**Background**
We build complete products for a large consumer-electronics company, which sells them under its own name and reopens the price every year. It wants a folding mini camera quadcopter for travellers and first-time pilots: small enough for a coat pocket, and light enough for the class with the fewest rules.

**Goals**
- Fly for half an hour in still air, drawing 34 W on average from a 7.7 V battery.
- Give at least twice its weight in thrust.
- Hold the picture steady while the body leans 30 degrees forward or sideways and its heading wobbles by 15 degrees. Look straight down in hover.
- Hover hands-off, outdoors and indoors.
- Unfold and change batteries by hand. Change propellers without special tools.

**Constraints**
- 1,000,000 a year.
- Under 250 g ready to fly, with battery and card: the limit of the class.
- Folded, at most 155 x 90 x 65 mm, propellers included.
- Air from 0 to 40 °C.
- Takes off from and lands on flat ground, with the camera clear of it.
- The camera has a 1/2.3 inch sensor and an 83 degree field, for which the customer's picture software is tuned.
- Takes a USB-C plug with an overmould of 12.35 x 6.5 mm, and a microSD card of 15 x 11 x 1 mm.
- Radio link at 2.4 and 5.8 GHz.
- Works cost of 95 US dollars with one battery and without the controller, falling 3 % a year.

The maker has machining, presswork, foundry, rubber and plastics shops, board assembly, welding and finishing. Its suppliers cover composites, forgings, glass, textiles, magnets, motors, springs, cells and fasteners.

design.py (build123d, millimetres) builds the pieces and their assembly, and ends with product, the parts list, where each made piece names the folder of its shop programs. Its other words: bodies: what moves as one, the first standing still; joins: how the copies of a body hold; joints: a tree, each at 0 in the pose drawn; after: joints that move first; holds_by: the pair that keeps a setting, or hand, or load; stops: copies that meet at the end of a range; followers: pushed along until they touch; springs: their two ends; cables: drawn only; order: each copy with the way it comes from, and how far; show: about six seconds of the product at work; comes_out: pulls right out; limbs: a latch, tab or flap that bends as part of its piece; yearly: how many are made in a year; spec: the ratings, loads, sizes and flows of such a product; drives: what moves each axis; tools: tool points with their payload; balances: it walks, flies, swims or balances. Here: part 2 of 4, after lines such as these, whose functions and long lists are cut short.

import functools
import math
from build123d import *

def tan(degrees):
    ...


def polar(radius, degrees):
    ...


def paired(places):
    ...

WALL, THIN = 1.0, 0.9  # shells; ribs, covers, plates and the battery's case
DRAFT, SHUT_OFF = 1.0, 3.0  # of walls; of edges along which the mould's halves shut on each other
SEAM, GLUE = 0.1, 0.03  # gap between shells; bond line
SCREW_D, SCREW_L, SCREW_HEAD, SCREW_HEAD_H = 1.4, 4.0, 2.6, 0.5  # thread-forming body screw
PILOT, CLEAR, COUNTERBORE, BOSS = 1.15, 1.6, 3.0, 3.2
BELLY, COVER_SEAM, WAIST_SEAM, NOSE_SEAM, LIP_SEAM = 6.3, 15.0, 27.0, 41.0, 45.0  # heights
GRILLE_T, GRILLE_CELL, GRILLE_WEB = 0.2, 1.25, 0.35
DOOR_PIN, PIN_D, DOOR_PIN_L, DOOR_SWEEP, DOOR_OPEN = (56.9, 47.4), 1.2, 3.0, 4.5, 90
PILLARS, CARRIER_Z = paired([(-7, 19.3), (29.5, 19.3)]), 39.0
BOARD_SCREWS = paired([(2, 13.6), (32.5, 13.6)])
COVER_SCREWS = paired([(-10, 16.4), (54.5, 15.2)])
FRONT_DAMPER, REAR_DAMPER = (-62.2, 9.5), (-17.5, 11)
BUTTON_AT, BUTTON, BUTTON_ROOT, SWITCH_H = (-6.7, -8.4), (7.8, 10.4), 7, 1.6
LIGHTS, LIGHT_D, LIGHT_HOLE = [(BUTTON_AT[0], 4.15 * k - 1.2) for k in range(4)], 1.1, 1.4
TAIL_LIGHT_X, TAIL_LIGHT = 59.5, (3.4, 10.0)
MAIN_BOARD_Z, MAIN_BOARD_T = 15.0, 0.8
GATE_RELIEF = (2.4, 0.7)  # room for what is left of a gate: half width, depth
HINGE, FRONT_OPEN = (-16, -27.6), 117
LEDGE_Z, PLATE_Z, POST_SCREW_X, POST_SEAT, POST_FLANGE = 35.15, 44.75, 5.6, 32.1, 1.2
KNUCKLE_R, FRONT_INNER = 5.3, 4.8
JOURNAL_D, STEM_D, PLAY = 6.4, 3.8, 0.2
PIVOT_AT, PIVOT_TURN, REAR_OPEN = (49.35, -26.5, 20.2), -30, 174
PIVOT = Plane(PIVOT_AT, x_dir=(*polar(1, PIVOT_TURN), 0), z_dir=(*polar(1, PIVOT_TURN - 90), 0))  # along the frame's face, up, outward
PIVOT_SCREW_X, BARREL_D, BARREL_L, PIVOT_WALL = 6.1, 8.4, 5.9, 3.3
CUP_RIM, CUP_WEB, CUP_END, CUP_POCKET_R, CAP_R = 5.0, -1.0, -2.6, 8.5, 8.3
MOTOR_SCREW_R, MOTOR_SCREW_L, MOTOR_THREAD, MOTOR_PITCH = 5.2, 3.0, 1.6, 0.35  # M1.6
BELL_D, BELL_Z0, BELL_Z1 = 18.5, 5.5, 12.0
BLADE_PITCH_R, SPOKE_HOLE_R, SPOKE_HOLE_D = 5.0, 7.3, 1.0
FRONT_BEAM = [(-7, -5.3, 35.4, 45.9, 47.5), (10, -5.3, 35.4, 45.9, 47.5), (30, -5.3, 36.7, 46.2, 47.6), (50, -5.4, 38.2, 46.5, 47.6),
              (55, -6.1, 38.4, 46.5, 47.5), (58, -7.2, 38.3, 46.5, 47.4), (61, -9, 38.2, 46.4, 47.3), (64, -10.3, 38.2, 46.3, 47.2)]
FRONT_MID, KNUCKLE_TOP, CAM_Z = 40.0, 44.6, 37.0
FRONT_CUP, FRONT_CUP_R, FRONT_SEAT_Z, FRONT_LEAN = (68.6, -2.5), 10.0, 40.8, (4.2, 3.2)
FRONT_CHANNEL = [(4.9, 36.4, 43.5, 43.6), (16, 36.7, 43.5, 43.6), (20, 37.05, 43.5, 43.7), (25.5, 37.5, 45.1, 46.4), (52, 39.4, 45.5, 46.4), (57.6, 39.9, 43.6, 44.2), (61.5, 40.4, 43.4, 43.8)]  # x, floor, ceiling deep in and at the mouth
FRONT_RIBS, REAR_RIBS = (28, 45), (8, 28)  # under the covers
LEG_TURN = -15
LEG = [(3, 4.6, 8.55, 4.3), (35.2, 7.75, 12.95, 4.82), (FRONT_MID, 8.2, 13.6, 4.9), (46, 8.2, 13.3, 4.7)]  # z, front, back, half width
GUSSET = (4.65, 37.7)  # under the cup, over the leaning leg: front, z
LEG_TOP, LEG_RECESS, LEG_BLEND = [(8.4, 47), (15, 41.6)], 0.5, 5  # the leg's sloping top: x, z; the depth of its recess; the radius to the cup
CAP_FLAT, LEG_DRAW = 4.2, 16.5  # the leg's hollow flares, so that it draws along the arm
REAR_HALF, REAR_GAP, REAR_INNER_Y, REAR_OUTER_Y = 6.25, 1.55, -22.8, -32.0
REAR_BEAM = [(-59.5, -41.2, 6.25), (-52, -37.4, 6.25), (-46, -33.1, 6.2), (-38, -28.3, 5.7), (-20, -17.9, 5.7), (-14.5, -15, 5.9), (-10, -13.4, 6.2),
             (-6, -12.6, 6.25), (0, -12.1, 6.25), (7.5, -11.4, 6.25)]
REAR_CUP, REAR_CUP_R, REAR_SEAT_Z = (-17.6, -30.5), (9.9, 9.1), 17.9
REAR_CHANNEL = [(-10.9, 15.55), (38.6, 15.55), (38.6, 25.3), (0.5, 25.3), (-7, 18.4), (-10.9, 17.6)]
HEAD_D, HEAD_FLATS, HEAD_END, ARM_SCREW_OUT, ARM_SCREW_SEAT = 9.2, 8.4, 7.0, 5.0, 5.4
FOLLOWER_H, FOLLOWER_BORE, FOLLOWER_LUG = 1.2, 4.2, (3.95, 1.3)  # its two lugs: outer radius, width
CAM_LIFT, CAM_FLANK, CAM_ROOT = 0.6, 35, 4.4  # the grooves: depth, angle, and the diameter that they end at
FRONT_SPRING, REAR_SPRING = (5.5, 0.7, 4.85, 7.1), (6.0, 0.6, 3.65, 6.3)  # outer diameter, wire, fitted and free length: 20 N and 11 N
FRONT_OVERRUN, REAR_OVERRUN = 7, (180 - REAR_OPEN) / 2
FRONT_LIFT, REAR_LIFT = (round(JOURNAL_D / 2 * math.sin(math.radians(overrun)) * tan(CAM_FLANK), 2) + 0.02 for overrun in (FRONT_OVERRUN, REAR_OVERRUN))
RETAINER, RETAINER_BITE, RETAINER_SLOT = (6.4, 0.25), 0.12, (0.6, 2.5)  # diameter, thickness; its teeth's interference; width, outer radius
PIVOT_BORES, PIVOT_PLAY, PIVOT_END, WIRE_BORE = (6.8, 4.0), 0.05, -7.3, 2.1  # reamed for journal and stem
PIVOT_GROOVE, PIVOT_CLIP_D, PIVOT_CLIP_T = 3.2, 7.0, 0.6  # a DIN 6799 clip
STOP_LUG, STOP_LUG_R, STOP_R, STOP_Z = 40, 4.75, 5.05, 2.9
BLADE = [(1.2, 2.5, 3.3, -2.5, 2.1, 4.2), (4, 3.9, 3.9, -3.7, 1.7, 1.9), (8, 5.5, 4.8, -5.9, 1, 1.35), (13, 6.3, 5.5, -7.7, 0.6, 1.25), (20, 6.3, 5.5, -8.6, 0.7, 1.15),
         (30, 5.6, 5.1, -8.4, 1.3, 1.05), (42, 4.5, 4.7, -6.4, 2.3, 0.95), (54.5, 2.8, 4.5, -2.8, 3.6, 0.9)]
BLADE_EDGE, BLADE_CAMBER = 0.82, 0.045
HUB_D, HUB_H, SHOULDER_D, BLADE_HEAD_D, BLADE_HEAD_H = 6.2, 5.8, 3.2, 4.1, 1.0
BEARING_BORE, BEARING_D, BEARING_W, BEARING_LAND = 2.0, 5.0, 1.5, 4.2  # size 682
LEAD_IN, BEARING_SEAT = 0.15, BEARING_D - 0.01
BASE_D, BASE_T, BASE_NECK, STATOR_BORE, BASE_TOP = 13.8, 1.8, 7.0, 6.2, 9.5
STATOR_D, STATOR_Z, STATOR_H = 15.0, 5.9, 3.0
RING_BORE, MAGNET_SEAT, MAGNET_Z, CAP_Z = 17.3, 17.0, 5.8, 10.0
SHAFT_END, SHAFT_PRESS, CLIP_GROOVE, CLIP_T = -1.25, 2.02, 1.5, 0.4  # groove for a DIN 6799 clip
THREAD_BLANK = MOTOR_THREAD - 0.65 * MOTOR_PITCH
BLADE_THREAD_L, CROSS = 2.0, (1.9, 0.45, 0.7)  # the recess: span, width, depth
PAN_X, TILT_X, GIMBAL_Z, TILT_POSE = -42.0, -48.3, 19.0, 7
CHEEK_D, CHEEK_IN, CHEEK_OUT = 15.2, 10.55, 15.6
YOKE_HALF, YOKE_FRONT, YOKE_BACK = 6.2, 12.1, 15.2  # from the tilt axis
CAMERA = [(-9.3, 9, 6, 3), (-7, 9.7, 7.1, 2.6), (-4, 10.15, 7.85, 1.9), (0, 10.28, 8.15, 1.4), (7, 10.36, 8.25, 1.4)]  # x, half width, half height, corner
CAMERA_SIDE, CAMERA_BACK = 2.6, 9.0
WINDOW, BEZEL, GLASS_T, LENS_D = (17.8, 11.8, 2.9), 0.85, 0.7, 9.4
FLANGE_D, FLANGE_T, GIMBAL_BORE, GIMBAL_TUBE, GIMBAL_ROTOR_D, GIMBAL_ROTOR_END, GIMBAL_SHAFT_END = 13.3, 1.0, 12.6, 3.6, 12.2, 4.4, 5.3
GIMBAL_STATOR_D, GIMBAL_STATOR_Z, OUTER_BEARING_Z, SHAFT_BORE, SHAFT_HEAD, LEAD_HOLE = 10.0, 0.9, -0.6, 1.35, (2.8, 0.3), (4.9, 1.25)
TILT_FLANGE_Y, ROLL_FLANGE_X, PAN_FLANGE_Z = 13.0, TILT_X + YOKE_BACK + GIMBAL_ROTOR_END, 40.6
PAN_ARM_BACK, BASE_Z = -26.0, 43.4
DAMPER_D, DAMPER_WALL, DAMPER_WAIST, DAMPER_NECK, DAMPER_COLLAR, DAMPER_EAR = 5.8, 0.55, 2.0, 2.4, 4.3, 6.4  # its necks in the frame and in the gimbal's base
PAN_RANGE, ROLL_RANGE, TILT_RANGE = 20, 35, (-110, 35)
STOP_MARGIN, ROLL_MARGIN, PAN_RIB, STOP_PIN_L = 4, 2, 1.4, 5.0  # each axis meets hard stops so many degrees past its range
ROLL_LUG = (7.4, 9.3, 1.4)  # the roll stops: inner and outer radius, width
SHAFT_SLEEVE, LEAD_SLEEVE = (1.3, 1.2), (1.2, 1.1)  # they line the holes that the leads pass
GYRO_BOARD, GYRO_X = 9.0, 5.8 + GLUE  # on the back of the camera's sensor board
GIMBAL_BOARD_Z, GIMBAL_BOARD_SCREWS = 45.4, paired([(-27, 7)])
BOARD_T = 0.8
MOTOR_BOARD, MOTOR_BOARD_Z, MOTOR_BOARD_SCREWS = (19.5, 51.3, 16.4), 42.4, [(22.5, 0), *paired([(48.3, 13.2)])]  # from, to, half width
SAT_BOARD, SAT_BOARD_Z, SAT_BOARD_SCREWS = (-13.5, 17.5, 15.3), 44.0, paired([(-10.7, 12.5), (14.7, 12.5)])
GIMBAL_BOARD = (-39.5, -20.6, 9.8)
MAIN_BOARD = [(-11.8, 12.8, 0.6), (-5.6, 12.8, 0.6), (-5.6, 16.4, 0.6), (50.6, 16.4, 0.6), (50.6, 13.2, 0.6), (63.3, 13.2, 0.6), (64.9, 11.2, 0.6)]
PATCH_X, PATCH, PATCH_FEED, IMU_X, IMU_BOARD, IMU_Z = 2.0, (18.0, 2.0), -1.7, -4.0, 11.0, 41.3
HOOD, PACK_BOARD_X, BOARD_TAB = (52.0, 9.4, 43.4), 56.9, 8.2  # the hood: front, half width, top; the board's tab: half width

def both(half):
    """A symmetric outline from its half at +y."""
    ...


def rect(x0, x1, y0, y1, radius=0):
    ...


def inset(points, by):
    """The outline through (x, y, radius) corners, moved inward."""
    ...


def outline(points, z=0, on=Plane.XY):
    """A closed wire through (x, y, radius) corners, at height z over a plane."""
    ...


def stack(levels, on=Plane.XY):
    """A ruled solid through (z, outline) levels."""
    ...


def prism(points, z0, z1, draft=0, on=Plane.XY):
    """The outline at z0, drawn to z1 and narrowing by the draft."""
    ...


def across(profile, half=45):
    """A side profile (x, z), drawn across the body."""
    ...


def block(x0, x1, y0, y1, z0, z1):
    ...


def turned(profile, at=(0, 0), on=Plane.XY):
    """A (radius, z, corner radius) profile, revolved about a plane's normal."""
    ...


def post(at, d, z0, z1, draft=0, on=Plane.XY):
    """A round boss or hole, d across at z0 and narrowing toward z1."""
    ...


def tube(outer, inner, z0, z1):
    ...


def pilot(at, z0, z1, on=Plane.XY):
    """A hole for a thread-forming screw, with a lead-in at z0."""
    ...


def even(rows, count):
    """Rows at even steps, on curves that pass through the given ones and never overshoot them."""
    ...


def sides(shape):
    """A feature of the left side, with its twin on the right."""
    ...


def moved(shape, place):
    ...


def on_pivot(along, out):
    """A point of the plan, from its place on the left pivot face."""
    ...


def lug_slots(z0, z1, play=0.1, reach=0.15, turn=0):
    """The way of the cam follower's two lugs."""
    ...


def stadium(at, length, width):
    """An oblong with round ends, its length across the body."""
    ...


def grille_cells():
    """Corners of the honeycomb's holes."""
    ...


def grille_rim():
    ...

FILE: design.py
def make_grille():
    """Stamped, since its webs are finer than the mould fills"""
    with BuildPart() as grille:
        add(prism(grille_rim(), 0, GRILLE_T))
        add([prism(cell, 0, GRILLE_T) for cell in grille_cells()], mode=Mode.SUBTRACT)
    return grille.part


def make_power_button():
    """A key on a springy tail, whose far end is bonded to the cover; its stem presses the switch, which ends its travel."""
    x, y = BUTTON_AT
    floor = BELLY + WALL + GLUE
    with BuildPart() as button:
        add(prism(stadium(BUTTON_AT, BUTTON[1], BUTTON[0]), floor + 1.4, BELLY + 0.1))
        add([block(x - 4.6, x - 2, y, 12, floor + 0.45, floor + 1.4), block(x - 4.6, x - 2, BUTTON_ROOT, 12, floor, floor + 1)])
        add(post(BUTTON_AT, 2.2, floor + 1, MAIN_BOARD_Z - SWITCH_H - 0.35, DRAFT))
    return button.part


def make_light_guide():
    floor = BELLY + WALL + GLUE
    with BuildPart() as guide:
        add(prism(rect(LIGHTS[0][0] - 1.5, LIGHTS[0][0] + 1.5, LIGHTS[0][1] - 1.5, LIGHTS[-1][1] + 1.5, 1), floor, floor + 1.2))
        add([post(at, LIGHT_D, floor + 0.1, BELLY) for at in LIGHTS] + [post(at, 1.9, floor + 1, MAIN_BOARD_Z - 1.3, DRAFT) for at in LIGHTS])
    return guide.part


def make_tail_lens():
    floor = BELLY + WALL + GLUE
    with BuildPart() as lens:
        add(prism(stadium((TAIL_LIGHT_X, 0), TAIL_LIGHT[1], TAIL_LIGHT[0]), floor + 0.1, BELLY))
        add(prism(stadium((TAIL_LIGHT_X, 0), TAIL_LIGHT[1] + 2, TAIL_LIGHT[0] + 2), floor, floor + 1.1))
    return lens.part


# ---------------------------------------------------------------- arms
FRONT_SEAT = Plane(Pos(*FRONT_CUP, FRONT_SEAT_Z) * Rot(-FRONT_LEAN[1], -FRONT_LEAN[0], LEG_TURN))
LEG_PLANE = Plane((*FRONT_CUP, 0), x_dir=(*polar(1, LEG_TURN), 0), z_dir=(0, 0, 1))
REAR_SEAT = Plane((*REAR_CUP, REAR_SEAT_Z), x_dir=(-1, 0, 0), z_dir=(0, 0, -1))
MOTOR_SCREWS = [polar(MOTOR_SCREW_R, 90 * k) for k in (1, 2, 3)]  # clear of the leg, and they clock the motor


def beam_section(inner, outer, bottom, top_outer, top_inner, mid, radius):
    """Flat on the inner side, where the cover lies, and drafted both ways from mid on the outer."""
    lean = tan(2.5)
    return [(inner, bottom, 0.5), (outer + (mid - bottom) * lean, bottom, radius * 0.55), (outer, mid, 8), (outer + (top_outer - mid) * lean, top_outer, radius), (inner, top_inner, 0.6)]


def cup_pockets(seat, flat=None):
    """Motor pocket, screw holes and the cap's recess."""
    cap = post((0, 0), 2 * CAP_R + 0.35, CUP_END - 1, CUP_WEB, 6, seat)
    if flat:
        cap &= prism(rect(-12, flat + 0.2, -12, 12), CUP_END - 1, CUP_WEB, 6, seat)
    return [post((0, 0), 4.7, CUP_WEB - 0.1, 0.2, -6, seat), turned([(0, 0), (CUP_POCKET_R - 0.55, 0, 0.3), (CUP_POCKET_R + 0.05, CUP_RIM + 0.5), (0, CUP_RIM + 0.5)], on=seat), cap,
            *(post(at, MOTOR_THREAD + 0.1, CUP_WEB - 0.1, 0.2, -6, seat) for at in MOTOR_SCREWS)]


def leg_section(front, back, half):
    return [(front, -half, 0.5), (back - 0.4, -half, 1.6), (back + 0.3, 0, 9), (back - 0.4, half, 1.6), (front, half, 0.5)]


def channel(deep, mouth, y_deep, y_mouth):
    """The hollow of an arm, open on its inner side, from its side profiles."""
    return stack([(-y_deep, inset(deep, 0.8)), (-y_deep - 1.1, deep), (-y_mouth, mouth)], Plane.XZ)


def front_profile(y, start=0):
    """Side profile of the front arm's hollow at that depth."""
    part = (y - (WALL - KNUCKLE_R + 1.15)) / (FRONT_INNER - (WALL - KNUCKLE_R + 1.15))
    rows = [(x + 0.15 * (1 - part) * ((k == 0) - (k == len(FRONT_CHANNEL) - 1)), floor + 0.1 * (1 - part), back + (mouth - back) * part) for k, (x, floor, back, mouth) in enumerate(FRONT_CHANNEL)][start:]
    return [*((x, floor) for x, floor, _ in rows), *((x, top) for x, _, top in reversed(rows))]


def front_channel():
    return channel(front_profile(WALL - KNUCKLE_R + 1.15), front_profile(FRONT_INNER + 0.5), WALL + 0.05 - KNUCKLE_R, FRONT_INNER + 0.5)


def leg_channel():
    """The leg's hollow for the antenna, open to the front."""
    section = lambda front, back, half: both([(front - 1, half - 0.9 + tan(LEG_DRAW)), (back - 1.3, half - 0.9 - (back - 1.3 - front) * tan(LEG_DRAW), 0.4)])
    return stack([(z, section(*row)) for z, *row in LEG[:2]], LEG_PLANE) & moved(prism(rect(-9, 9, LEG[0][0] + 1.1, LEG[1][0] - 0.05), 4, 15, DRAFT, Plane.YZ), LEG_PLANE)


def leg_well():
    return prism(rect(9.6, 11.4, -2.5, 2.5, 0.85), LEG[1][0] - 0.9, 47, -DRAFT, LEG_PLANE)


def leg_blend():
    """Where the leg's sides run into the cup."""
    plan = both([(5.9, 8.05), (9.75, LEG[2][3] - 0.02, LEG_BLEND), (11.7, LEG[2][3] - 0.02)])
    return stack([(z, inset(plan, abs(z - FRONT_MID) * tan(2))) for z in (37, FRONT_MID, 47)], LEG_PLANE) & post((0, 0), 30, CUP_END + 0.35, CUP_RIM + 1, on=FRONT_SEAT)


def over_leg(drop=0.0):
    (x0, z0), (x1, z1) = LEG_TOP
    return moved(across([(x0, z0 - drop), (x1, z1 - drop), (x1, 48), (x0, 48)], 7), LEG_PLANE)


@functools.cache
def make_front_arm_left():
    ceiling = CAM_Z + FRONT_LIFT + FOLLOWER_H + FRONT_SPRING[2] + RETAINER[1] + 0.02  # backs the cartridge's ring
    with BuildPart() as arm:
        # beam, with the knuckle at its root
        add(Solid.make_loft([outline(beam_section(FRONT_INNER, *row[1:], FRONT_MID, 2.2), row[0], Plane.YZ) for row in even(FRONT_BEAM, 26)]))
        knuckle = [(0, 30), (KNUCKLE_R - 0.3, 30), (KNUCKLE_R - 0.1, FRONT_MID), (KNUCKLE_R - 0.3, 50), (0, 50)]
        add(block(-9, 0, -8, 8, 31, 49) - turned(knuckle, (0, -0.25)), mode=Mode.SUBTRACT)
        add(prism([(-12, -7), (8.3, -7), (21, 6.5), (-12, 6.5)], KNUCKLE_TOP, 49, -14), mode=Mode.SUBTRACT)
        # motor cup and leg
        cup = turned([(0, 34), (FRONT_CUP_R - 0.15, 34), (FRONT_CUP_R, FRONT_MID), (FRONT_CUP_R - 0.2, 49), (0, 49)], FRONT_CUP) & post((0, 0), 30, CUP_END, CUP_RIM + 1, on=FRONT_SEAT)
        add(cup.solid().fillet(0.6, [cup.edges().sort_by(Axis.Z)[0]]))
        leg = stack([(z, leg_section(*row)) for z, *row in LEG], LEG_PLANE)
        add([leg.fillet(0.45, leg.edges().group_by(Axis.Z)[0]), leg_blend()])
        (front, z), (z1, front1, _, half) = GUSSET, LEG[1]
        add(moved(across([(front - 0.03, 39.6), (front, z), (front1 + 0.25, z - 0.1, 1.8), (front1 + 0.03, z1 + 0.2), (9, z1 + 0.2), (9, 39.6)], half - 0.1), LEG_PLANE))
        add(turned([(0, CUP_RIM), (10.6, CUP_RIM, 3), (15, CUP_RIM + 4), (0, CUP_RIM + 4)], on=FRONT_SEAT), mode=Mode.SUBTRACT)
        add(over_leg(), mode=Mode.SUBTRACT)
        add(over_leg(LEG_RECESS) & prism(rect(9.5, 12.5, -3.5, 3.5, 1.3), 42, 48, -DRAFT, LEG_PLANE), mode=Mode.SUBTRACT)
        # hollows
        add(cup_pockets(FRONT_SEAT, CAP_FLAT), mode=Mode.SUBTRACT)
        add([front_channel(), leg_channel()], mode=Mode.SUBTRACT)
        add([leg_well(), prism(rect(7, 10.5, -0.65, 0.65), 43.4, 47, -DRAFT, LEG_PLANE)], mode=Mode.SUBTRACT)
        add([prism(rect(x - 0.55, x + 0.55, 35.3 + x * 0.07, 40.8), KNUCKLE_R - 0.7, THIN + GLUE - FRONT_INNER, DRAFT / 2, Plane.XZ) for x in FRONT_RIBS])
        add([turned([(0, 35), (JOURNAL_D / 2 + 0.4, 35), (JOURNAL_D / 2 + PLAY / 2, 35.7), (JOURNAL_D / 2 + PLAY / 2, ceiling), (0, ceiling)]), post((0, 0), STEM_D + PLAY, CAM_Z, 46)], mode=Mode.SUBTRACT)
        add([lug_slots(35, CAM_Z + CAM_LIFT + FOLLOWER_H + GATE_RELIEF[1], turn=FRONT_OPEN / 2), moved(prism(rect(-1.1, 1.1, -4.4, 4.4), 35.2, 35.9, 30), Rot(0, 0, FRONT_OPEN / 2))], mode=Mode.SUBTRACT)
    return arm.part


def make_front_cover_left():
    with BuildPart() as cover:
        add(prism(inset(front_profile(FRONT_INNER - THIN, 1), 0.06), THIN - FRONT_INNER, -FRONT_INNER, on=Plane.XZ))
    return cover.part


def leg_face(which, depth):
    """A plane parallel to the leg's front (1) or back (2): up along the leg, across, forward."""
    low, high = LEG[:2]
    up = Vector(high[which] - low[which], 0, high[0] - low[0])
    return LEG_PLANE.location * Plane((low[which] + depth, 0, low[0]), x_dir=up, z_dir=(-up.Z, 0, up.X)).location


def make_leg_cover():
    (z0, _, _, low), (z1, _, _, high) = LEG[:2]
    half = lambda up: low + (high - low) * up / (z1 - z0) - 1
    with BuildPart() as cover:
        add(prism(both([(up, half(up)) for up in (1.25, z1 - z0 - 0.15)]), THIN, 0, LEG_DRAW))
    return cover.part


def rear_mid(along):
    """Height of the rear beam's widest line, from the pivot's axis."""
    return max(min((along + 14) * 0.13, 0), -3.7)


def rear_channel():
    """Its rear end runs along the pivot's axis."""
    deep, mouth = REAR_OUTER_Y + WALL + 0.2, REAR_INNER_Y + 0.5
    ended = lambda by: [(x + by * (x > 30), z) for x, z in REAR_CHANNEL]
    return channel(inset(ended((REAR_INNER_Y - deep - 1.1) * tan(PIVOT_TURN)), 0.12), ended(0.5 * tan(-PIVOT_TURN)), deep, mouth)


def rear_rib(x):
    skew = (REAR_OUTER_Y + 0.7 - REAR_INNER_Y + THIN + GLUE) * tan(-PIVOT_TURN)
    return stack([(-REAR_OUTER_Y - 0.7, rect(x + skew - 0.65, x + skew + 0.65, 15.1, 18.4)), (THIN + GLUE - REAR_INNER_Y, rect(x - 0.55, x + 0.55, 15.1, 18.3))], Plane.XZ)


def rear_socket():
    """The room of the stop, the seat of the pivot's head, and the way of the wires from its end to the beam."""
    head = post((0, 0), HEAD_D + 0.25, 0, HEAD_END, DRAFT / 2, PIVOT) & prism(rect(-6, 6, -HEAD_FLATS / 2 - 0.11, HEAD_FLATS / 2 + 0.11), 0, HEAD_END, DRAFT / 2, PIVOT)
    return [post((0, 0), 2 * STOP_R + 0.35, 0, STOP_Z + 0.1, DRAFT / 2, PIVOT), head, prism(rect(-4.4, 3.4, -3.1, 3.1, 1.5), 0, 10.6, DRAFT, PIVOT), prism(rect(-9, 0, -1.5, 1.5), 0, 10.8, DRAFT, PIVOT), prism(rect(-12.5, -5.8, -4.4, 4.4, 1), -1, 11, DRAFT, PIVOT)]


@functools.cache
def make_rear_arm_left():
    flat = Plane(PIVOT_AT, x_dir=PIVOT.x_dir, z_dir=(0, 0, 1))
    cross = Plane(PIVOT_AT, x_dir=flat.y_dir, z_dir=flat.x_dir)
    inner = lambda along: (REAR_INNER_Y - PIVOT_AT[1] - along * flat.x_dir.Y) / flat.y_dir.Y
    wide, narrow = REAR_CUP_R
    with BuildPart() as arm:
        # beam and knuckle
        add(Solid.make_loft([outline(beam_section(inner(along), outer, -depth, REAR_HALF - 0.15, REAR_HALF, rear_mid(along), 2.0), along, cross) for along, outer, depth in even(REAR_BEAM, 26)]))
        add([prism(rect(-14, 12, -9, 9), REAR_GAP, -12, on=PIVOT), prism(rect(0, 12, -9, 9), 0, 14, on=PIVOT) - post((0, 0), 2 * REAR_HALF + 0.35, -1, 15, on=PIVOT)], mode=Mode.SUBTRACT)
        # ramp down to the motor cup
        add(turned([(0, CUP_END + 0.5), (9.6, CUP_END + 0.5, 4), (16.5, CUP_END - 6.5), (0, CUP_END - 6.5)], on=REAR_SEAT), mode=Mode.SUBTRACT)
        add(turned([(0, CUP_END), (narrow, CUP_END, 0.4), (wide, CUP_RIM - 1.4, 6), (wide - 0.05, CUP_RIM, 0.5), (0, CUP_RIM)], on=REAR_SEAT))
        # hollows
        add(cup_pockets(REAR_SEAT), mode=Mode.SUBTRACT)
        add(rear_channel(), mode=Mode.SUBTRACT)
        add([rear_rib(x) for x in REAR_RIBS])
        add(rear_socket(), mode=Mode.SUBTRACT)
        at = on_pivot(0, ARM_SCREW_OUT)
        add([post(at, MOTOR_THREAD + 0.2, 10, 30), *(post(at, COUNTERBORE, PIVOT_AT[2] + way * ARM_SCREW_SEAT, PIVOT_AT[2] + way * 8, -15) for way in (-1, 1))], mode=Mode.SUBTRACT)
    return arm.part


def make_rear_cover_left():
    with BuildPart() as cover:
        add(prism(inset([(x - 0.5 * (x > 30), z) for x, z in REAR_CHANNEL], 0.08), -REAR_INNER_Y, THIN - REAR_INNER_Y, on=Plane.XZ))
    return cover.part


def make_rear_cap():
    with BuildPart() as cap:
        add(post((0, 0), 2 * CAP_R + 0.06, CUP_END + 0.1, CUP_END + 0.1 + THIN, 6))
    return cap.part


def make_front_cap():
    with BuildPart() as cap:
        add(make_rear_cap())
        add(prism(rect(-12, CAP_FLAT + 0.05, -12, 12), CUP_END + 0.1, 0, 6), mode=Mode.INTERSECT)
    return cap.part


def cam_ridge(z, way, turn=0, inside=CAM_ROOT):
    """A ridge, or the groove for it, across the cam's face."""
    foot = 0.25 + (CAM_LIFT + 0.2) / tan(CAM_FLANK)
    profile = [(-foot, z - way * 0.2), (-0.25, z + way * CAM_LIFT), (0.25, z + way * CAM_LIFT), (foot, z - way * 0.2)]
    return moved(prism(profile, -4, 4, on=Plane.YZ) - post((0, 0), inside, z - 1, z + 1), Rot(0, 0, turn))


def make_cam_follower():
    """Its lugs take the cam's torque further out than the ridge gives it, so that it slides without wedging."""
    with BuildPart() as follower:
        add([post((0, 0), JOURNAL_D, 0, FOLLOWER_H), lug_slots(0, FOLLOWER_H, 0, 0)])
        add(cam_ridge(0, -1, inside=CAM_ROOT + 0.3) & post((0, 0), JOURNAL_D, -1, 1))
        Cylinder(FOLLOWER_BORE / 2, 6, mode=Mode.SUBTRACT)
    return follower.part


def coil_spring(outer, wire, fitted, _):
    with BuildPart() as spring:
        add(tube(outer, outer - 2 * wire, 0, fitted))
    return spring.part


def make_front_spring():
    return coil_spring(*FRONT_SPRING)


def make_rear_spring():
    return coil_spring(*REAR_SPRING)


def make_hinge_post():
    """Flange, journal, cam and pin of a front hinge."""
    foot = POST_SEAT - POST_FLANGE
    with BuildPart() as hinge:
        add(prism(rect(-POST_SCREW_X - 1.8, POST_SCREW_X + 1.8, -2, 2, 1.9), foot, POST_SEAT))
        add(turned([(0, foot), (JOURNAL_D / 2 + 0.05, foot), (JOURNAL_D / 2 - 0.02, CAM_Z), (0, CAM_Z)]))
        add([cam_ridge(CAM_Z, -1, way * (FRONT_OPEN / 2 + FRONT_OVERRUN)) for way in (-1, 1)], mode=Mode.SUBTRACT)
        add(turned([(0, CAM_Z - 1), (STEM_D / 2 + 0.03, CAM_Z - 1), (STEM_D / 2 - 0.04, PLATE_Z + 1.5), (STEM_D / 2 - 0.35, PLATE_Z + 1.9), (0, PLATE_Z + 1.9)]))
        add(post((0, 0), 3.6, foot, CAM_Z - 1.9, DRAFT), mode=Mode.SUBTRACT)
        with Locations((-POST_SCREW_X, 0, POST_SEAT), (POST_SCREW_X, 0, POST_SEAT)):
            Hole(CLEAR / 2)
    return hinge.part


def sector(r0, r1, middle, angle, z0, z1):
    return moved(Solid.make_cylinder(r1, z1 - z0, angle=angle), Location((0, 0, z0), (0, 0, middle - angle / 2))) - post((0, 0), 2 * r0, z0 - 1, z1 + 1)


def make_pivot_housing(reamed=True):
    """Along the rear axis, z outward from the frame's face; the rib at +x stops the pivot's lug at both ends."""
    (journal, stem), seat = PIVOT_BORES, -REAR_LIFT - FOLLOWER_H - REAR_SPRING[2]
    with BuildPart() as housing:
        add(prism(rect(-5.1, 5.1, -PIVOT_SCREW_X - 1.8, PIVOT_SCREW_X + 1.8, 4), 0, THIN))
        add([post((0, 0), BARREL_D + 0.05, 0, -BARREL_L, DRAFT / 2), sector(journal / 2 + 0.3, STOP_R, 0, 360 - REAR_OPEN - STOP_LUG - 0.6, THIN - 0.1, STOP_Z - 0.2)])
        add([post((0, 0), JOURNAL_D + PLAY, 1, seat, DRAFT / 2), post((0, 0), stem - 0.3, 0, -7), lug_slots(1, -CAM_LIFT - FOLLOWER_H - GATE_RELIEF[1], reach=0.35)], mode=Mode.SUBTRACT)
        with Locations((0, -PIVOT_SCREW_X, THIN), (0, PIVOT_SCREW_X, THIN)):
            Hole(CLEAR / 2)
        if reamed:
            add([post((0, 0), journal, 1, -0.4), post((0, 0), stem, 0, -7)], mode=Mode.SUBTRACT)
    return housing.part


def pivot_profile():
    """Radius and z of what is turned, from the stem's end up to the stop lug."""
    (journal, stem), groove = ((d - PIVOT_PLAY) / 2 for d in PIVOT_BORES), -BARREL_L - PIVOT_CLIP_T - 0.03
    return [(stem - LEAD_IN, PIVOT_END), (stem, PIVOT_END + LEAD_IN), (stem, groove), (PIVOT_GROOVE / 2, groove), (PIVOT_GROOVE / 2, -BARREL_L + 0.07), (stem, -BARREL_L + 0.07),
            (stem, 0), (journal, 0), (journal, THIN + 0.15)]

def make_pivot(machined=True):
    """The hollow pivot that turns with the rear arm: head with flats, stop lug, cam, and a stem with the clip's groove."""
    body = PIVOT_BORES[0] / 2 + 0.15
    cast = [(CAM_ROOT / 2 - 0.1, PIVOT_END), (CAM_ROOT / 2, 0), (body - 0.04, 0)]
    head = [(body, STOP_Z), (HEAD_D / 2 + 0.03, STOP_Z), (HEAD_D / 2 - 0.02, HEAD_END - 0.4), (HEAD_D / 2 - 0.4, HEAD_END), (0, HEAD_END)]
    shank = [*pivot_profile(), (body - 0.03, THIN + 0.15)] if machined else cast
    with BuildPart() as pivot:
        add(turned([(0, shank[0][1]), *shank, *head]))
        add(sides(prism([(HEAD_FLATS / 2 + 0.02, STOP_Z - 0.01), (6, STOP_Z - 0.01), (6, HEAD_END), (HEAD_FLATS / 2 - 0.02, HEAD_END)], -6, 6, on=Plane.YZ)), mode=Mode.SUBTRACT)
        add(sector(2, STOP_LUG_R, 180, STOP_LUG, THIN + 0.2, STOP_Z))
        add([cam_ridge(0, 1, 90), post((0, 0), WIRE_BORE + 0.9, HEAD_END + 0.01, HEAD_END - 0.6, 42)], mode=Mode.SUBTRACT)
        if machined:
            add([post((0, 0), WIRE_BORE, PIVOT_END - 1, HEAD_END), post((0, ARM_SCREW_OUT), MOTOR_THREAD, -6, 6, on=Plane.XZ)], mode=Mode.SUBTRACT)
    return pivot.part


def make_retainer():
    """A push-on ring: its four teeth keep a front cartridge shut until it is in the arm, which then backs the ring."""
    width, reach = RETAINER_SLOT
    with BuildPart() as ring:
        add(tube(RETAINER[0], STEM_D - RETAINER_BITE, 0, RETAINER[1]))
        add(prism(cross_recess(2 * reach, width), -1, 1), mode=Mode.SUBTRACT)
    return ring.part


def blade_section(span, lead_y, lead_z, trail_y, trail_z, thick):
    """A cambered section with round edges, no thinner than the mould can fill"""
    lead, trail = Vector(span, lead_y, lead_z), Vector(span, trail_y, trail_z)
    chord = trail - lead
    way = chord.normalized()
    up = Vector(0, way.Z, -way.Y)
    nose, tail, crown = lead + way * BLADE_EDGE / 2, trail - way * BLADE_EDGE / 2, lead + chord * 0.45 + up * chord.length * BLADE_CAMBER
    top, under = ([nose + up * side * BLADE_EDGE / 2, crown + up * side * thick / 2, tail + up * side * BLADE_EDGE / 2] for side in (1, -1))
    return Wire([Edge.make_three_point_arc(under[0], lead, top[0]), Edge.make_spline(top), Edge.make_three_point_arc(top[2], trail, under[2]), Edge.make_spline(under[::-1])])


@functools.cache
def make_blade_ccw():
    with BuildPart() as blade:
        add(Solid.make_loft([blade_section(*row) for row in even(BLADE, 22)]))
        add(turned([(0, 0.05), (HUB_D / 2 - 0.1, 0.05, 0.3), (HUB_D / 2, 2.7), (HUB_D / 2 - 0.05, HUB_H, 0.6), (0, HUB_H)]))
        add([post((0, 0), SHOULDER_D + PLAY, -1, HUB_H), post((0, 0), BLADE_HEAD_D + 0.25, HUB_H + 0.5, HUB_H - BLADE_HEAD_H - 0.2, DRAFT)], mode=Mode.SUBTRACT)
    return blade.part


def mirrored(make):
    with BuildPart() as twin:
        add(make().mirror(Plane.XZ))
    return twin.part


def make_blade_cw():
    return mirrored(make_blade_ccw)


def make_front_arm_right():
    return mirrored(make_front_arm_left)


def make_rear_arm_right():
    return mirrored(make_rear_arm_left)


def make_front_cover_right():
    return mirrored(make_front_cover_left)


def make_rear_cover_right():
    return mirrored(make_rear_cover_left)


# ---------------------------------------------------------------- propeller motors
def spigot(top, seat):
    """Radius and z along the tube that carries a stator, from its end to its shoulder."""
    r = STATOR_BORE / 2 - 0.02
    return [(r - LEAD_IN, top), (r, top - LEAD_IN), (r, seat)]


def bearing_bore(low, high, bottom):
    """Radius and z through two bearing seats, from the upper end; low and high are the bearings' outer faces."""
    r, land = BEARING_SEAT / 2, BEARING_LAND / 2
    return [(r + LEAD_IN, high), (r, high - LEAD_IN), (r, high - BEARING_W), (land, high - BEARING_W), (land, low + BEARING_W), (r, low + BEARING_W), (r, bottom + LEAD_IN), (r + LEAD_IN, bottom)]


def motor_base_outside():
    return [*spigot(BASE_TOP, STATOR_Z), (BASE_NECK / 2, STATOR_Z), (BASE_NECK / 2, BASE_T), (BASE_D / 2 - LEAD_IN, BASE_T), (BASE_D / 2, BASE_T - LEAD_IN), (BASE_D / 2, 0)]


def make_motor_base():
    with BuildPart() as base:
        add(turned(motor_base_outside() + bearing_bore(0, BASE_TOP, 0)[::-1]))
        with Locations(*((x, y, BASE_T) for x, y in MOTOR_SCREWS)):
            Hole(MOTOR_THREAD / 2)
    return base.part


def make_bearing_outer():
    with BuildPart() as ring:
        add(tube(BEARING_D, 3.0, 0, BEARING_W))
    return ring.part


def make_bearing_inner():
    with BuildPart() as ring:
        add(tube(2.9, BEARING_BORE, 0, BEARING_W))
    return ring.part


def wound_stator(d, z, high, coil):
    """Nine teeth with their shoes and coils."""
    root = STATOR_BORE / 2 + 0.5
    with BuildPart() as stator:
        add(tube(2 * root, STATOR_BORE, z, z + high))
        add([sector(d / 2 - 0.45, d / 2, 40 * k, 33, z, z + high) for k in range(9)])
        with Locations((0, 0, z + high / 2)), PolarLocations((root + d / 2 - 0.45) / 2, 9):
            Box(d / 2 - root - 0.2, d * 0.08, high)
            Box(d / 2 - root - 0.75, 2.35, high + 2 * coil)
    return stator.part


def make_stator():
    return wound_stator(STATOR_D, STATOR_Z, STATOR_H, 0.75)


def make_magnet_ring():
    with BuildPart() as magnets:
        add(tube(MAGNET_SEAT - 0.04, STATOR_D + 0.4, MAGNET_Z, CAP_Z))
        with Locations((0, 0, (MAGNET_Z + CAP_Z) / 2)), PolarLocations(STATOR_D / 2 + 0.3, 12):
            Box(1.0, 0.5, CAP_Z - MAGNET_Z, mode=Mode.SUBTRACT)
    return magnets.part


def rotor_ring_bore():
    """From the top down: wide round the cap, and thick-walled behind the magnets, whose flux the ring returns"""
    return [(RING_BORE / 2, BELL_Z1), (RING_BORE / 2, CAP_Z), (MAGNET_SEAT / 2, CAP_Z - (RING_BORE - MAGNET_SEAT) / 2), (MAGNET_SEAT / 2, BELL_Z0)]


def make_rotor_ring():
    with BuildPart() as ring:
        add(turned([(BELL_D / 2, BELL_Z0), (BELL_D / 2, BELL_Z1), *rotor_ring_bore()]))
        chamfer(ring.edges().filter_by(GeomType.CIRCLE).group_by(SortBy.RADIUS)[-1], LEAD_IN)
    return ring.part


def make_bell_cap(drilled=True):
    """Two broad spokes carry the blades; four windows let air through."""
    window = [(2.5, 2.1, 0.9), (6.3, 2.1, 0.9), (5.6, 4.9, 3), (3.3, 6.6, 2), (0.75, 7.3, 0.9), (0.75, 2.9, 0.9)]
    with BuildPart() as cap:
        add(turned([(0, BASE_TOP), (1.4, BASE_TOP), (2.1, CAP_Z), (RING_BORE / 2 - 0.05, CAP_Z), (RING_BORE / 2 - 0.02, BELL_Z1), (0, BELL_Z1)]))
        add([prism([(u * x, v * y, r * 0.6) for x, y, r in window], BELL_Z1 + 0.1, CAP_Z - 0.1, 3) for u in (-1, 1) for v in (-1, 1)], mode=Mode.SUBTRACT)
        if drilled:
            with Locations((0, 0, BELL_Z1)):
                Hole(BEARING_BORE / 2)
                with Locations((-BLADE_PITCH_R, 0), (BLADE_PITCH_R, 0)):
                    Hole(MOTOR_THREAD / 2)
                with Locations((-SPOKE_HOLE_R, 0), (SPOKE_HOLE_R, 0)):
                    Hole(SPOKE_HOLE_D / 2)
    return cap.part


def make_motor_shaft():
    r, groove, low = BEARING_BORE / 2, CLIP_GROOVE / 2, -CLIP_T - 0.05
    with BuildPart() as shaft:
        add(turned([(0, SHAFT_END), (r - 0.1, SHAFT_END), (r, SHAFT_END + 0.1), (r, low), (groove, low), (groove, 0), (r, 0), (r, BASE_TOP), (SHAFT_PRESS / 2, BASE_TOP + 0.1),
                    (SHAFT_PRESS / 2, BELL_Z1 - 0.15), (r - 0.15, BELL_Z1), (0, BELL_Z1)]))
    return shaft.part


def e_clip(outer, groove, thick):
    throat, r = 0.4 * groove, outer / 2
    with BuildPart() as clip:
        add(tube(outer, groove, 0, thick))
        add(prism([(0, -throat), (groove / 3, -throat), (1.1 * r, -r / 2), (1.1 * r, r / 2), (groove / 3, throat), (0, throat)], -1, 1), mode=Mode.SUBTRACT)
    return clip.part


def make_shaft_clip():
    return e_clip(4, CLIP_GROOVE, CLIP_T)


def make_pivot_clip():
    return e_clip(PIVOT_CLIP_D, PIVOT_GROOVE, PIVOT_CLIP_T)


def cross_recess(span, width):
    a, b = span / 2, width / 2
    return [(a, -b), (a, b), (b, b), (b, a), (-b, a), (-b, b), (-a, b), (-a, -b), (-b, -b), (-b, -a), (b, -a), (b, -b)]


def blade_screw_profile(thread=MOTOR_THREAD):
    under = HUB_H - BLADE_HEAD_H
    return [(0, -BLADE_THREAD_L), (thread / 2 - 0.1, -BLADE_THREAD_L), (thread / 2, 0.1 - BLADE_THREAD_L), (thread / 2, -MOTOR_PITCH), (THREAD_BLANK / 2, 0.1 - MOTOR_PITCH),
            (THREAD_BLANK / 2, 0), (SHOULDER_D / 2, 0), (SHOULDER_D / 2, under),
            (BLADE_HEAD_D / 2, under), (BLADE_HEAD_D / 2, HUB_H - 0.2), (BLADE_HEAD_D / 2 - 0.25, HUB_H), (0, HUB_H)]


def make_blade_screw():
    """Its shoulder bears on the bell, and leaves the blade free; 350 N of preload keep it seated at full speed. The thread carries a locking patch."""
    with BuildPart() as screw:
        add(turned(blade_screw_profile()))
        add(prism(cross_recess(*CROSS[:2]), HUB_H - CROSS[2], HUB_H), mode=Mode.SUBTRACT)
    return screw.part


def thin_head_screw(d, length):
    with BuildPart() as screw:
        add(turned([(0, -length), (d / 2 - 0.2, -length), (d / 2, 0.25 - length), (d / 2, 0), (SCREW_HEAD / 2, 0), (SCREW_HEAD / 2, SCREW_HEAD_H, 0.2), (0, SCREW_HEAD_H)]))
        add(prism(cross_recess(1.4, 0.35), 0.1, 1), mode=Mode.SUBTRACT)
    return screw.part


def make_body_screw():
    return thin_head_screw(SCREW_D, SCREW_L)


def make_long_screw():
    return thin_head_screw(SCREW_D, SCREW_L + 1)


def make_motor_screw():
    return thin_head_screw(MOTOR_THREAD, MOTOR_SCREW_L)


def make_arm_screw():
    return thin_head_screw(MOTOR_THREAD, SCREW_L)


def dowel(length):
    with BuildPart() as pin:
        Cylinder(PIN_D / 2, length, align=(Align.CENTER, Align.CENTER, Align.MIN))
        chamfer(pin.edges().filter_by(GeomType.CIRCLE), PIN_D / 10)
    return pin.part


def make_door_pin():
    return dowel(DOOR_PIN_L)


def make_stop_pin():
    return dowel(STOP_PIN_L)


# ---------------------------------------------------------------- gimbal
def gimbal_hub_outside():
    return [*spigot(GIMBAL_TUBE, GIMBAL_STATOR_Z), (3.5, GIMBAL_STATOR_Z), (3.5, 0), (FLANGE_D / 2 - LEAD_IN, 0), (FLANGE_D / 2, -LEAD_IN), (FLANGE_D / 2, -FLANGE_T)]


def make_gimbal_hub():
    with BuildPart() as hub:
        add(turned(gimbal_hub_outside() + bearing_bore(OUTER_BEARING_Z, GIMBAL_TUBE, -FLANGE_T)[::-1]))
        with Locations((LEAD_HOLE[0], 0, 0)):
            Hole(LEAD_HOLE[1] / 2)
    return hub.part


def make_gimbal_stator():
    with BuildPart() as stator:
        add(wound_stator(GIMBAL_STATOR_D, GIMBAL_STATOR_Z, 2.0, 0.6))
        add([sector(4, 5.8, turn, 14, 0.05, 0.5) for turn in (120, 160)])  # Hall sensors under the magnets' edge
    return stator.part


def make_gimbal_rotor():
    r, end, bore = GIMBAL_ROTOR_D / 2, GIMBAL_ROTOR_END, BEARING_BORE / 2 - 0.01
    with BuildPart() as rotor:
        add(turned([(bore, GIMBAL_TUBE), (1.4, GIMBAL_TUBE), (1.4, end - 0.5), (r - 0.4, end - 0.5), (r - 0.4, 3.1), (GIMBAL_STATOR_D / 2 + 0.2, 3.1), (GIMBAL_STATOR_D / 2 + 0.2, 0.7),
                    (r, 0.7), (r, end - 0.2), (r - 0.2, end), (1.8, end), (1.8, GIMBAL_SHAFT_END), (bore, GIMBAL_SHAFT_END)]))
    return rotor.part


def make_gimbal_shaft():
    d, high = SHAFT_HEAD
    with BuildPart() as shaft:
        add([tube(BEARING_BORE, SHAFT_BORE, OUTER_BEARING_Z, GIMBAL_SHAFT_END), tube(d, SHAFT_BORE, OUTER_BEARING_Z - high, OUTER_BEARING_Z)])
    return shaft.part


def make_shaft_sleeve():
    with BuildPart() as sleeve:
        add(tube(*SHAFT_SLEEVE, OUTER_BEARING_Z - SHAFT_HEAD[1] - 0.15, GIMBAL_SHAFT_END + 0.15))
    return sleeve.part


def make_lead_sleeve():
    with BuildPart() as sleeve:
        add(tube(*LEAD_SLEEVE, -FLANGE_T - 0.1, 0.1))
    return sleeve.part


PAN_MOTOR = Plane((PAN_X, 0, PAN_FLANGE_Z), x_dir=(-1, 0, 0), z_dir=(0, 0, -1))
ROLL_MOTOR = Plane((ROLL_FLANGE_X, 0, GIMBAL_Z), x_dir=(0, 0, 1), z_dir=(-1, 0, 0))
TILT_MOTOR = Plane((TILT_X, -TILT_FLANGE_Y, GIMBAL_Z), x_dir=(1, 0, 0), z_dir=(0, 1, 0))


def stator_seat(on, mouth):
    """A link's bore round a motor, with the step that the hub's flange is bonded to."""
    r, flange = GIMBAL_BORE / 2, FLANGE_D / 2 + GLUE
    return turned([(0, mouth), (flange + 0.05, mouth), (flange, 0), (r, 0), (r, 2.6), (0, 2.6)], on=on)


def rotor_seat(on):
    r = GIMBAL_ROTOR_D / 2 + GLUE
    return turned([(0, 1.5), (r + 0.03, 1.5), (r, GIMBAL_ROTOR_END), (1.85, GIMBAL_ROTOR_END), (1.85, 5.6), (0, 5.6)], on=on)


def make_gimbal_base():
    (fx, fy), (rx, ry) = FRONT_DAMPER, REAR_DAMPER
    plan = both([(-51.2, 3.5, 2), (fx + 0.5, fy - 2), (fx + 2, fy + 1), (-48, 7, 3), (-42, 8.7, 6), (-25, 9.2, 2), (rx - 1.5, ry + 1.5), (rx + 0.5, ry - 1.5), (-22, 6, 2)])
    with BuildPart() as base:
        add([prism(plan, BASE_Z, BASE_Z + THIN), *(post(at, DAMPER_EAR, BASE_Z, BASE_Z + THIN) for at in paired([FRONT_DAMPER, REAR_DAMPER]))])
        add(post((PAN_X, 0), CHEEK_D + 0.1, BASE_Z, PAN_FLANGE_Z - 2.1, DRAFT / 2))
        pan_stop = prism(rect(7.2, 10.4, PAN_RIB / 2 - 0.04, PAN_RIB / 2 + 1.3), BASE_Z, PAN_FLANGE_Z - 2.1, DRAFT / 2)
        add(sides(moved(pan_stop, Pos(PAN_X, 0) * Rot(0, 0, PAN_RANGE + STOP_MARGIN))))
        add([post(at, BOSS, BASE_Z - 1.4, GIMBAL_BOARD_Z) for at in GIMBAL_BOARD_SCREWS])
        add([stator_seat(PAN_MOTOR, PAN_FLANGE_Z - BASE_Z - 1), *(pilot(at, GIMBAL_BOARD_Z, BASE_Z - 2) for at in GIMBAL_BOARD_SCREWS)], mode=Mode.SUBTRACT)
        add([post(at, DAMPER_COLLAR, BASE_Z - 1, BASE_Z + 2) for at in paired([FRONT_DAMPER, REAR_DAMPER])], mode=Mode.SUBTRACT)
        add(prism(rect(-32, -24, -4, 4, 1.5), BASE_Z - 1, BASE_Z + 2), mode=Mode.SUBTRACT)
    return base.part


def damper_hollow():
    r, high, mouth = DAMPER_D / 2 - DAMPER_WALL, BASE_Z - CARRIER_Z, DAMPER_COLLAR / 2 - DAMPER_WALL
    return [(mouth, high + THIN + 0.7), (mouth, high - DAMPER_WALL), (r, high - DAMPER_WALL, 0.2), (r, 2.15 + DAMPER_WALL, 0.4), (0, 1.93 + DAMPER_WALL)]


def make_damper():
    """A hollow ball of 30 Shore A, whose floor flexes: 0.3 N/mm, so the gimbal bounces at 39 Hz, against 142 Hz of the rotors in hover.
    Its collar folds into the gimbal's base; a blunt pin in the hollow then pushes its head through the frame or the carrier."""
    r, neck, waist, collar, high = DAMPER_D / 2, DAMPER_NECK / 2, DAMPER_WAIST / 2, DAMPER_COLLAR / 2, BASE_Z - CARRIER_Z
    head = [(0, -1.8), (0.5, -1.8), (neck + 0.4, -0.4), (neck + 0.4, 0), (neck, 0), (neck, THIN), (neck + 0.5, THIN), (neck + 0.5, THIN + 0.5), (waist, THIN + 0.6, 0.15)]
    ball = [(waist, 2, 0.15), (r, 2.2, 0.9), (r, high, 0.3), (collar, high), (collar, high + THIN), (collar + 0.45, high + THIN), (collar + 0.45, high + THIN + 0.3), (collar + 0.05, high + THIN + 0.7)]
    with BuildPart() as damper:
        add(turned(head + ball + damper_hollow()))
    return damper.part


def pan_arm_outline(by=0.0):
    top, r = PAN_FLANGE_Z - 2.4, CHEEK_D / 2 + 0.15
    return inset([(-r, GIMBAL_Z - r, r - 0.01), (r, GIMBAL_Z - r, r - 0.01), (r, top, 1.2), (-r, top, 1.2)], by)


def pan_arm_hollow():
    """Behind the upright: the roll motor's seat, and the way of the cables down to it."""
    return [stator_seat(ROLL_MOTOR, ROLL_FLANGE_X - PAN_ARM_BACK - 0.1), prism(rect(-6.6, 6.6, GIMBAL_Z + 7.7, PAN_FLANGE_Z - 3.5, 1), PAN_ARM_BACK + 0.1, ROLL_FLANGE_X - 1.1, DRAFT, Plane.YZ),
            prism(rect(-2.2, 2.2, GIMBAL_Z + 5, GIMBAL_Z + 9), PAN_ARM_BACK + 0.1, ROLL_FLANGE_X + FLANGE_T, DRAFT, Plane.YZ), prism(rect(-2.6, 2.6, 32.4, 34.8, 0.6), PAN_ARM_BACK, ROLL_FLANGE_X - 2.3, on=Plane.YZ)]


def make_pan_arm():
    front, under = ROLL_FLANGE_X - 2.1, PAN_FLANGE_Z - GIMBAL_SHAFT_END
    with BuildPart() as arm:
        add(prism(pan_arm_outline(), PAN_ARM_BACK, PAN_X - 9, DRAFT / 2, Plane.YZ))
        add([across([(front, 5), (front, under - 0.15, 1), (PAN_X - 10, under + 0.05), (PAN_X - 10, 5)], 10), block(PAN_X - 10, PAN_X, -10, 10, 30, 42) - post((PAN_X, 0), CHEEK_D + 0.1, 29, 43)], mode=Mode.SUBTRACT)
        add(prism(rect(-PAN_RIB / 2 - 0.07, PAN_RIB / 2 + 0.07, PAN_FLANGE_Z - 3, PAN_FLANGE_Z - 0.7), PAN_ARM_BACK, PAN_X + 8.1, DRAFT / 2, Plane.YZ))  # swings between the base's two stops
        inner, outer, wide = ROLL_LUG
        roll_stop = prism(rect(inner, outer + 0.1, wide / 2 - 0.01, wide / 2 + 1.2), 2, 4.1, DRAFT / 2)
        add(sides(moved(roll_stop, ROLL_MOTOR.location * Rot(0, 0, ROLL_RANGE + ROLL_MARGIN))))
        add([*pan_arm_hollow(), rotor_seat(PAN_MOTOR)], mode=Mode.SUBTRACT)
    return arm.part


def make_pan_cover():
    with BuildPart() as cover:
        add(prism(pan_arm_outline(), PAN_ARM_BACK + GLUE, PAN_ARM_BACK + GLUE + THIN, 10, Plane.YZ))
        add(prism(rect(-6.45, 6.45, 35.5, PAN_FLANGE_Z - 3.65, 0.7), PAN_ARM_BACK + 0.1, PAN_ARM_BACK - 0.7, on=Plane.YZ))
        add(moved(sector(5.7, 6.6, 180, 150, 0, 0.8), ROLL_MOTOR.offset(ROLL_FLANGE_X - PAN_ARM_BACK - 0.1)))
        add(prism(rect(-3.4, -0.9, 33, 34.3, 0.6), PAN_ARM_BACK - 1, PAN_ARM_BACK + 2, on=Plane.YZ), mode=Mode.SUBTRACT)  # for the leads of roll and tilt motor
    return cover.part


def yoke_hollows():
    """Round the left cheek: the motor's seat, the room of the cap, and a notch for the cable."""
    return [stator_seat(TILT_MOTOR, TILT_FLANGE_Y - CHEEK_OUT), post((0, 0), CHEEK_D + 0.1, TILT_FLANGE_Y - CHEEK_OUT + THIN, -6, on=TILT_MOTOR),
            prism(rect(6, 8.6, -1, 1), -0.3, TILT_FLANGE_Y - CHEEK_OUT + THIN - 0.05, on=TILT_MOTOR) & post((0, 0), CHEEK_D + 0.08, 0, -6, on=TILT_MOTOR)]


def yoke_groove():
    """The cables' way from the roll shaft to both cheeks."""
    x, back = TILT_X + 7.4, TILT_X + YOKE_BACK
    return prism(both([(back - 0.95, 14.35, 3.5), (x, 14.35), (x, 12.9), (back - 2.2, 12.9, 2.2)]), GIMBAL_Z + YOKE_HALF + 2, GIMBAL_Z - 1.2, DRAFT / 2)


def make_yoke():
    plan = both([(TILT_X + YOKE_BACK, CHEEK_OUT - 0.25, 4.5), (TILT_X, CHEEK_OUT - 0.25), (TILT_X, 11.9), (TILT_X + YOKE_FRONT - 0.1, 11.9, 1.2)])
    with BuildPart() as yoke:
        add(stack([(GIMBAL_Z - YOKE_HALF, inset(plan, 0.07)), (GIMBAL_Z, plan), (GIMBAL_Z + YOKE_HALF, inset(plan, 0.07))]))
        fillet([e for e in yoke.edges() if abs(e.center().Z - GIMBAL_Z) > YOKE_HALF - 0.01 and e.center().X > TILT_X + 1], 0.5)
        add([*sides(post((0, 0), CHEEK_D, TILT_FLANGE_Y - CHEEK_IN, TILT_FLANGE_Y - CHEEK_OUT + THIN, on=TILT_MOTOR)), post((0, 0), CHEEK_D - 1, 2.4, GIMBAL_ROTOR_END + 0.8, on=ROLL_MOTOR)])
        _, outer, wide = ROLL_LUG
        add(prism(rect(ROLL_FLANGE_X - GIMBAL_ROTOR_END - 0.6, ROLL_FLANGE_X - 2.42, -wide / 2 - 0.01, wide / 2 + 0.01), GIMBAL_Z + 6.7, GIMBAL_Z + outer, DRAFT / 2))  # swings between the pan arm's two stops
        add([s for hollow in yoke_hollows() for s in sides(hollow)], mode=Mode.SUBTRACT)
        add([yoke_groove(), rotor_seat(ROLL_MOTOR)], mode=Mode.SUBTRACT)
    return yoke.part


def make_cheek_cap():
    """In the tilt motor's frame; its spigot is open where the cable comes in."""
    face = TILT_FLANGE_Y - CHEEK_OUT
    with BuildPart() as cap:
        add(turned([(0, face), (CHEEK_D / 2, face, 0.3), (CHEEK_D / 2, face + THIN - GLUE), (0, face + THIN - GLUE)]))
        add(sector(FLANGE_D / 2 - 0.85, FLANGE_D / 2, 180, 300, face + 0.5, -FLANGE_T - 0.05))
    return cap.part


def camera_hull(wall=0.0, side=0.0):
    rows = [(CAMERA[0][0] + wall, *CAMERA[0][1:]), *CAMERA[1:-1], (CAMERA[-1][0] + wall, *CAMERA[-1][1:])]
    return Solid.make_loft([outline(rect(-w + side, w - side, -h + wall * 1.08, h - wall * 1.08, max(r - wall, 0.5)), x, Plane.YZ) for x, w, h, r in even(rows, 12)])


def camera_seats():
    """For the tilt rotor on the left; on the right for the idle shaft, with the arc in which the stop pin runs."""
    left, right = Plane((0, -TILT_FLANGE_Y, 0), x_dir=(1, 0, 0), z_dir=(0, 1, 0)), Plane((0, TILT_FLANGE_Y, 0), x_dir=(1, 0, 0), z_dir=(0, -1, 0))
    idle = [(0, 1.5), (3.5, 1.5), (3.45, GIMBAL_TUBE + 0.3), (1.7, GIMBAL_TUBE + 0.3), (1.4, GIMBAL_TUBE), (1.02, GIMBAL_TUBE), (1.02, 5.6), (0, 5.6)]
    (down, up), (radius, _) = TILT_RANGE, LEAD_HOLE
    arc = sector(3, radius + PIN_D / 2 + 0.25, (down + up) / 2, up - down + 2 * (STOP_MARGIN + math.degrees(PIN_D / 2 / radius)), 1.5, STOP_PIN_L - FLANGE_T + 0.25)
    return rotor_seat(left), turned(idle, on=right) + moved(arc, right)


def window_outline(by=0.0):
    wide, high, corner = WINDOW
    return rect(by - wide / 2, wide / 2 - by, by - high / 2, high / 2 - by, corner - by)


def make_camera_case():
    with BuildPart() as case:
        add(camera_hull())
        add([camera_hull(THIN, CAMERA_SIDE), post((0, 0), LENS_D + 0.1, -12, -7, on=Plane.YZ)], mode=Mode.SUBTRACT)
        add(camera_seats(), mode=Mode.SUBTRACT)
    return case.part


def make_camera_back():
    x, w, h, r = CAMERA[-1]
    rim = rect(-w, w, -h, h, r + 0.1)
    with BuildPart() as back:
        add(stack([(x + GLUE, rim), (x + 0.8, inset(rim, 0.1)), (CAMERA_BACK, rect(1.4 - w, w - 1.4, 2 - h, h - 2, 1.5))], Plane.YZ))
        add(prism(rect(CAMERA_SIDE + 0.1 - w, w - CAMERA_SIDE - 0.1, 1.1 - h, h - 1.1, 0.6), x + 0.1, x - 0.7, on=Plane.YZ))
        add(prism(rect(CAMERA_SIDE + 1.1 - w, w - CAMERA_SIDE - 1.1, 2.2 - h, h - 2.2, 0.6), x - 1, CAMERA_BACK - WALL, 3, Plane.YZ), mode=Mode.SUBTRACT)
    return back.part


def make_bezel():
    x = CAMERA[0][0] - GLUE
    with BuildPart() as bezel:
        add(prism(window_outline(), x, x - THIN, on=Plane.YZ))
        fillet(bezel.edges().group_by(Axis.X)[0], 0.25)
        add(prism(window_outline(BEZEL), x + 1, x - 2, on=Plane.YZ), mode=Mode.SUBTRACT)
    return bezel.part


def make_camera_window():
    x = CAMERA[0][0] - GLUE
    with BuildPart() as glass:
        add(prism(window_outline(BEZEL + 0.04), x, x - GLASS_T, on=Plane.YZ))
    return glass.part


def make_camera_module():
    """Lens barrel, holder and the board of a 1/2.3 inch sensor."""
    x, r = CAMERA[0][0], LENS_D / 2
    with BuildPart() as module:
        add(turned([(0, x + 1.2), (1.5, x + 1.6), (2.2, x + 1.3), (3.4, x + 0.9), (3.9, x + 0.2), (r, x + 0.2), (r, x + THIN + GLUE), (r + 0.2, x + THIN + GLUE), (r + 0.2, 2), (0, 2)], on=Plane.YZ))
        add([block(1.5, 5, -5.6, 5.6, -5.6, 5.6), block(5, 5.8, -6.2, 6.2, -6.2, 6.2)])
    return module.part


# ---------------------------------------------------------------- boards, their carrier and the battery
def board_outline(x0, x1, half):
    return rect(x0, x1, -half, half, 1)


def bare_board(points, screws=(), thick=BOARD_T):
    with BuildPart() as board:
        add(prism(points, 0, thick))
        for x, y in screws:
            with Locations((x, y, thick)):
                Hole(CLEAR / 2)
    return board.part


def make_main_board():
    return bare_board(both(MAIN_BOARD), BOARD_SCREWS, MAIN_BOARD_T)


def make_motor_board():
    return bare_board(board_outline(*MOTOR_BOARD), MOTOR_BOARD_SCREWS)


def make_satellite_board():
    return bare_board(board_outline(*SAT_BOARD), SAT_BOARD_SCREWS)


def make_gimbal_board():
    return bare_board(board_outline(*GIMBAL_BOARD), GIMBAL_BOARD_SCREWS)


def make_inertial_board():
    return bare_board(board_outline(-IMU_BOARD / 2, IMU_BOARD / 2, IMU_BOARD / 2))


def make_gyro_board():
    return bare_board(board_outline(-GYRO_BOARD / 2, GYRO_BOARD / 2, GYRO_BOARD / 2))


def pack_board_outline():
    """x upward from the floor, y across."""
    return both([(22.6, 15.9, 0.6), (37.6, 15.9, 0.6), (37.6, BOARD_TAB, 0.6), (42.1, BOARD_TAB, 0.6)])


def make_pack_board():
    return bare_board(pack_board_outline())


def make_carrier():
    (rx, ry), top = REAR_DAMPER, CARRIER_Z + THIN
    plan = both([(-13.4, 7.5, 1), (rx - 2.7, ry - 2.7, 2), (rx - 2.7, ry + 2.7, 2), (-14, ry + 2.7), (-12, 17.2), (33, 17.2), (51, 15.5, 1), (51, 7.6, 1), (44.5, 7.6, 1)])
    with BuildPart() as carrier:
        add(prism(plan, CARRIER_Z, top))
        add([prism(rect(x - 2, x + 2, min(y, 0) - 1.5 * (y < 0), max(y, 0) + 1.5 * (y > 0), 1.4), CARRIER_Z, top) for x, y in PILLARS])
        add([post(at, BOSS + 0.1, CARRIER_Z, SAT_BOARD_Z, DRAFT) for at in SAT_BOARD_SCREWS] + [post(at, BOSS + 0.1, CARRIER_Z, MOTOR_BOARD_Z, DRAFT) for at in MOTOR_BOARD_SCREWS])
        add([block(-9.5, 47, y - 0.47, y + 0.47, CARRIER_Z, top + 1.1) for y in (-12, 12)] + [block(18, 18.95, -12, 12, CARRIER_Z, top + 1.1)])
        add([prism(rect(x0, x1, -half, half, 1.5), CARRIER_Z - 1, top + 1) for x0, x1, half in ((IMU_X - 4, IMU_X + 4, 4), (3.5, 17, 10.5), (25, 42.5, 11))], mode=Mode.SUBTRACT)
        add([prism(rect(x - 4, x + 1.4, y - 1.4, y + 1.4, 1.3), CARRIER_Z - 1, top + 1) for x, y in COVER_SCREWS[:2]], mode=Mode.SUBTRACT)  # lets a driver reach the bottom cover's screws
        add([post(at, CLEAR, CARRIER_Z - 1, top + 1) for at in PILLARS] + [post(at, DAMPER_NECK, CARRIER_Z - 1, top + 1) for at in paired([REAR_DAMPER])], mode=Mode.SUBTRACT)
        add([pilot(at, SAT_BOARD_Z, CARRIER_Z - 1) for at in SAT_BOARD_SCREWS] + [pilot(at, MOTOR_BOARD_Z, CARRIER_Z - 1) for at in MOTOR_BOARD_SCREWS], mode=Mode.SUBTRACT)
    return carrier.part
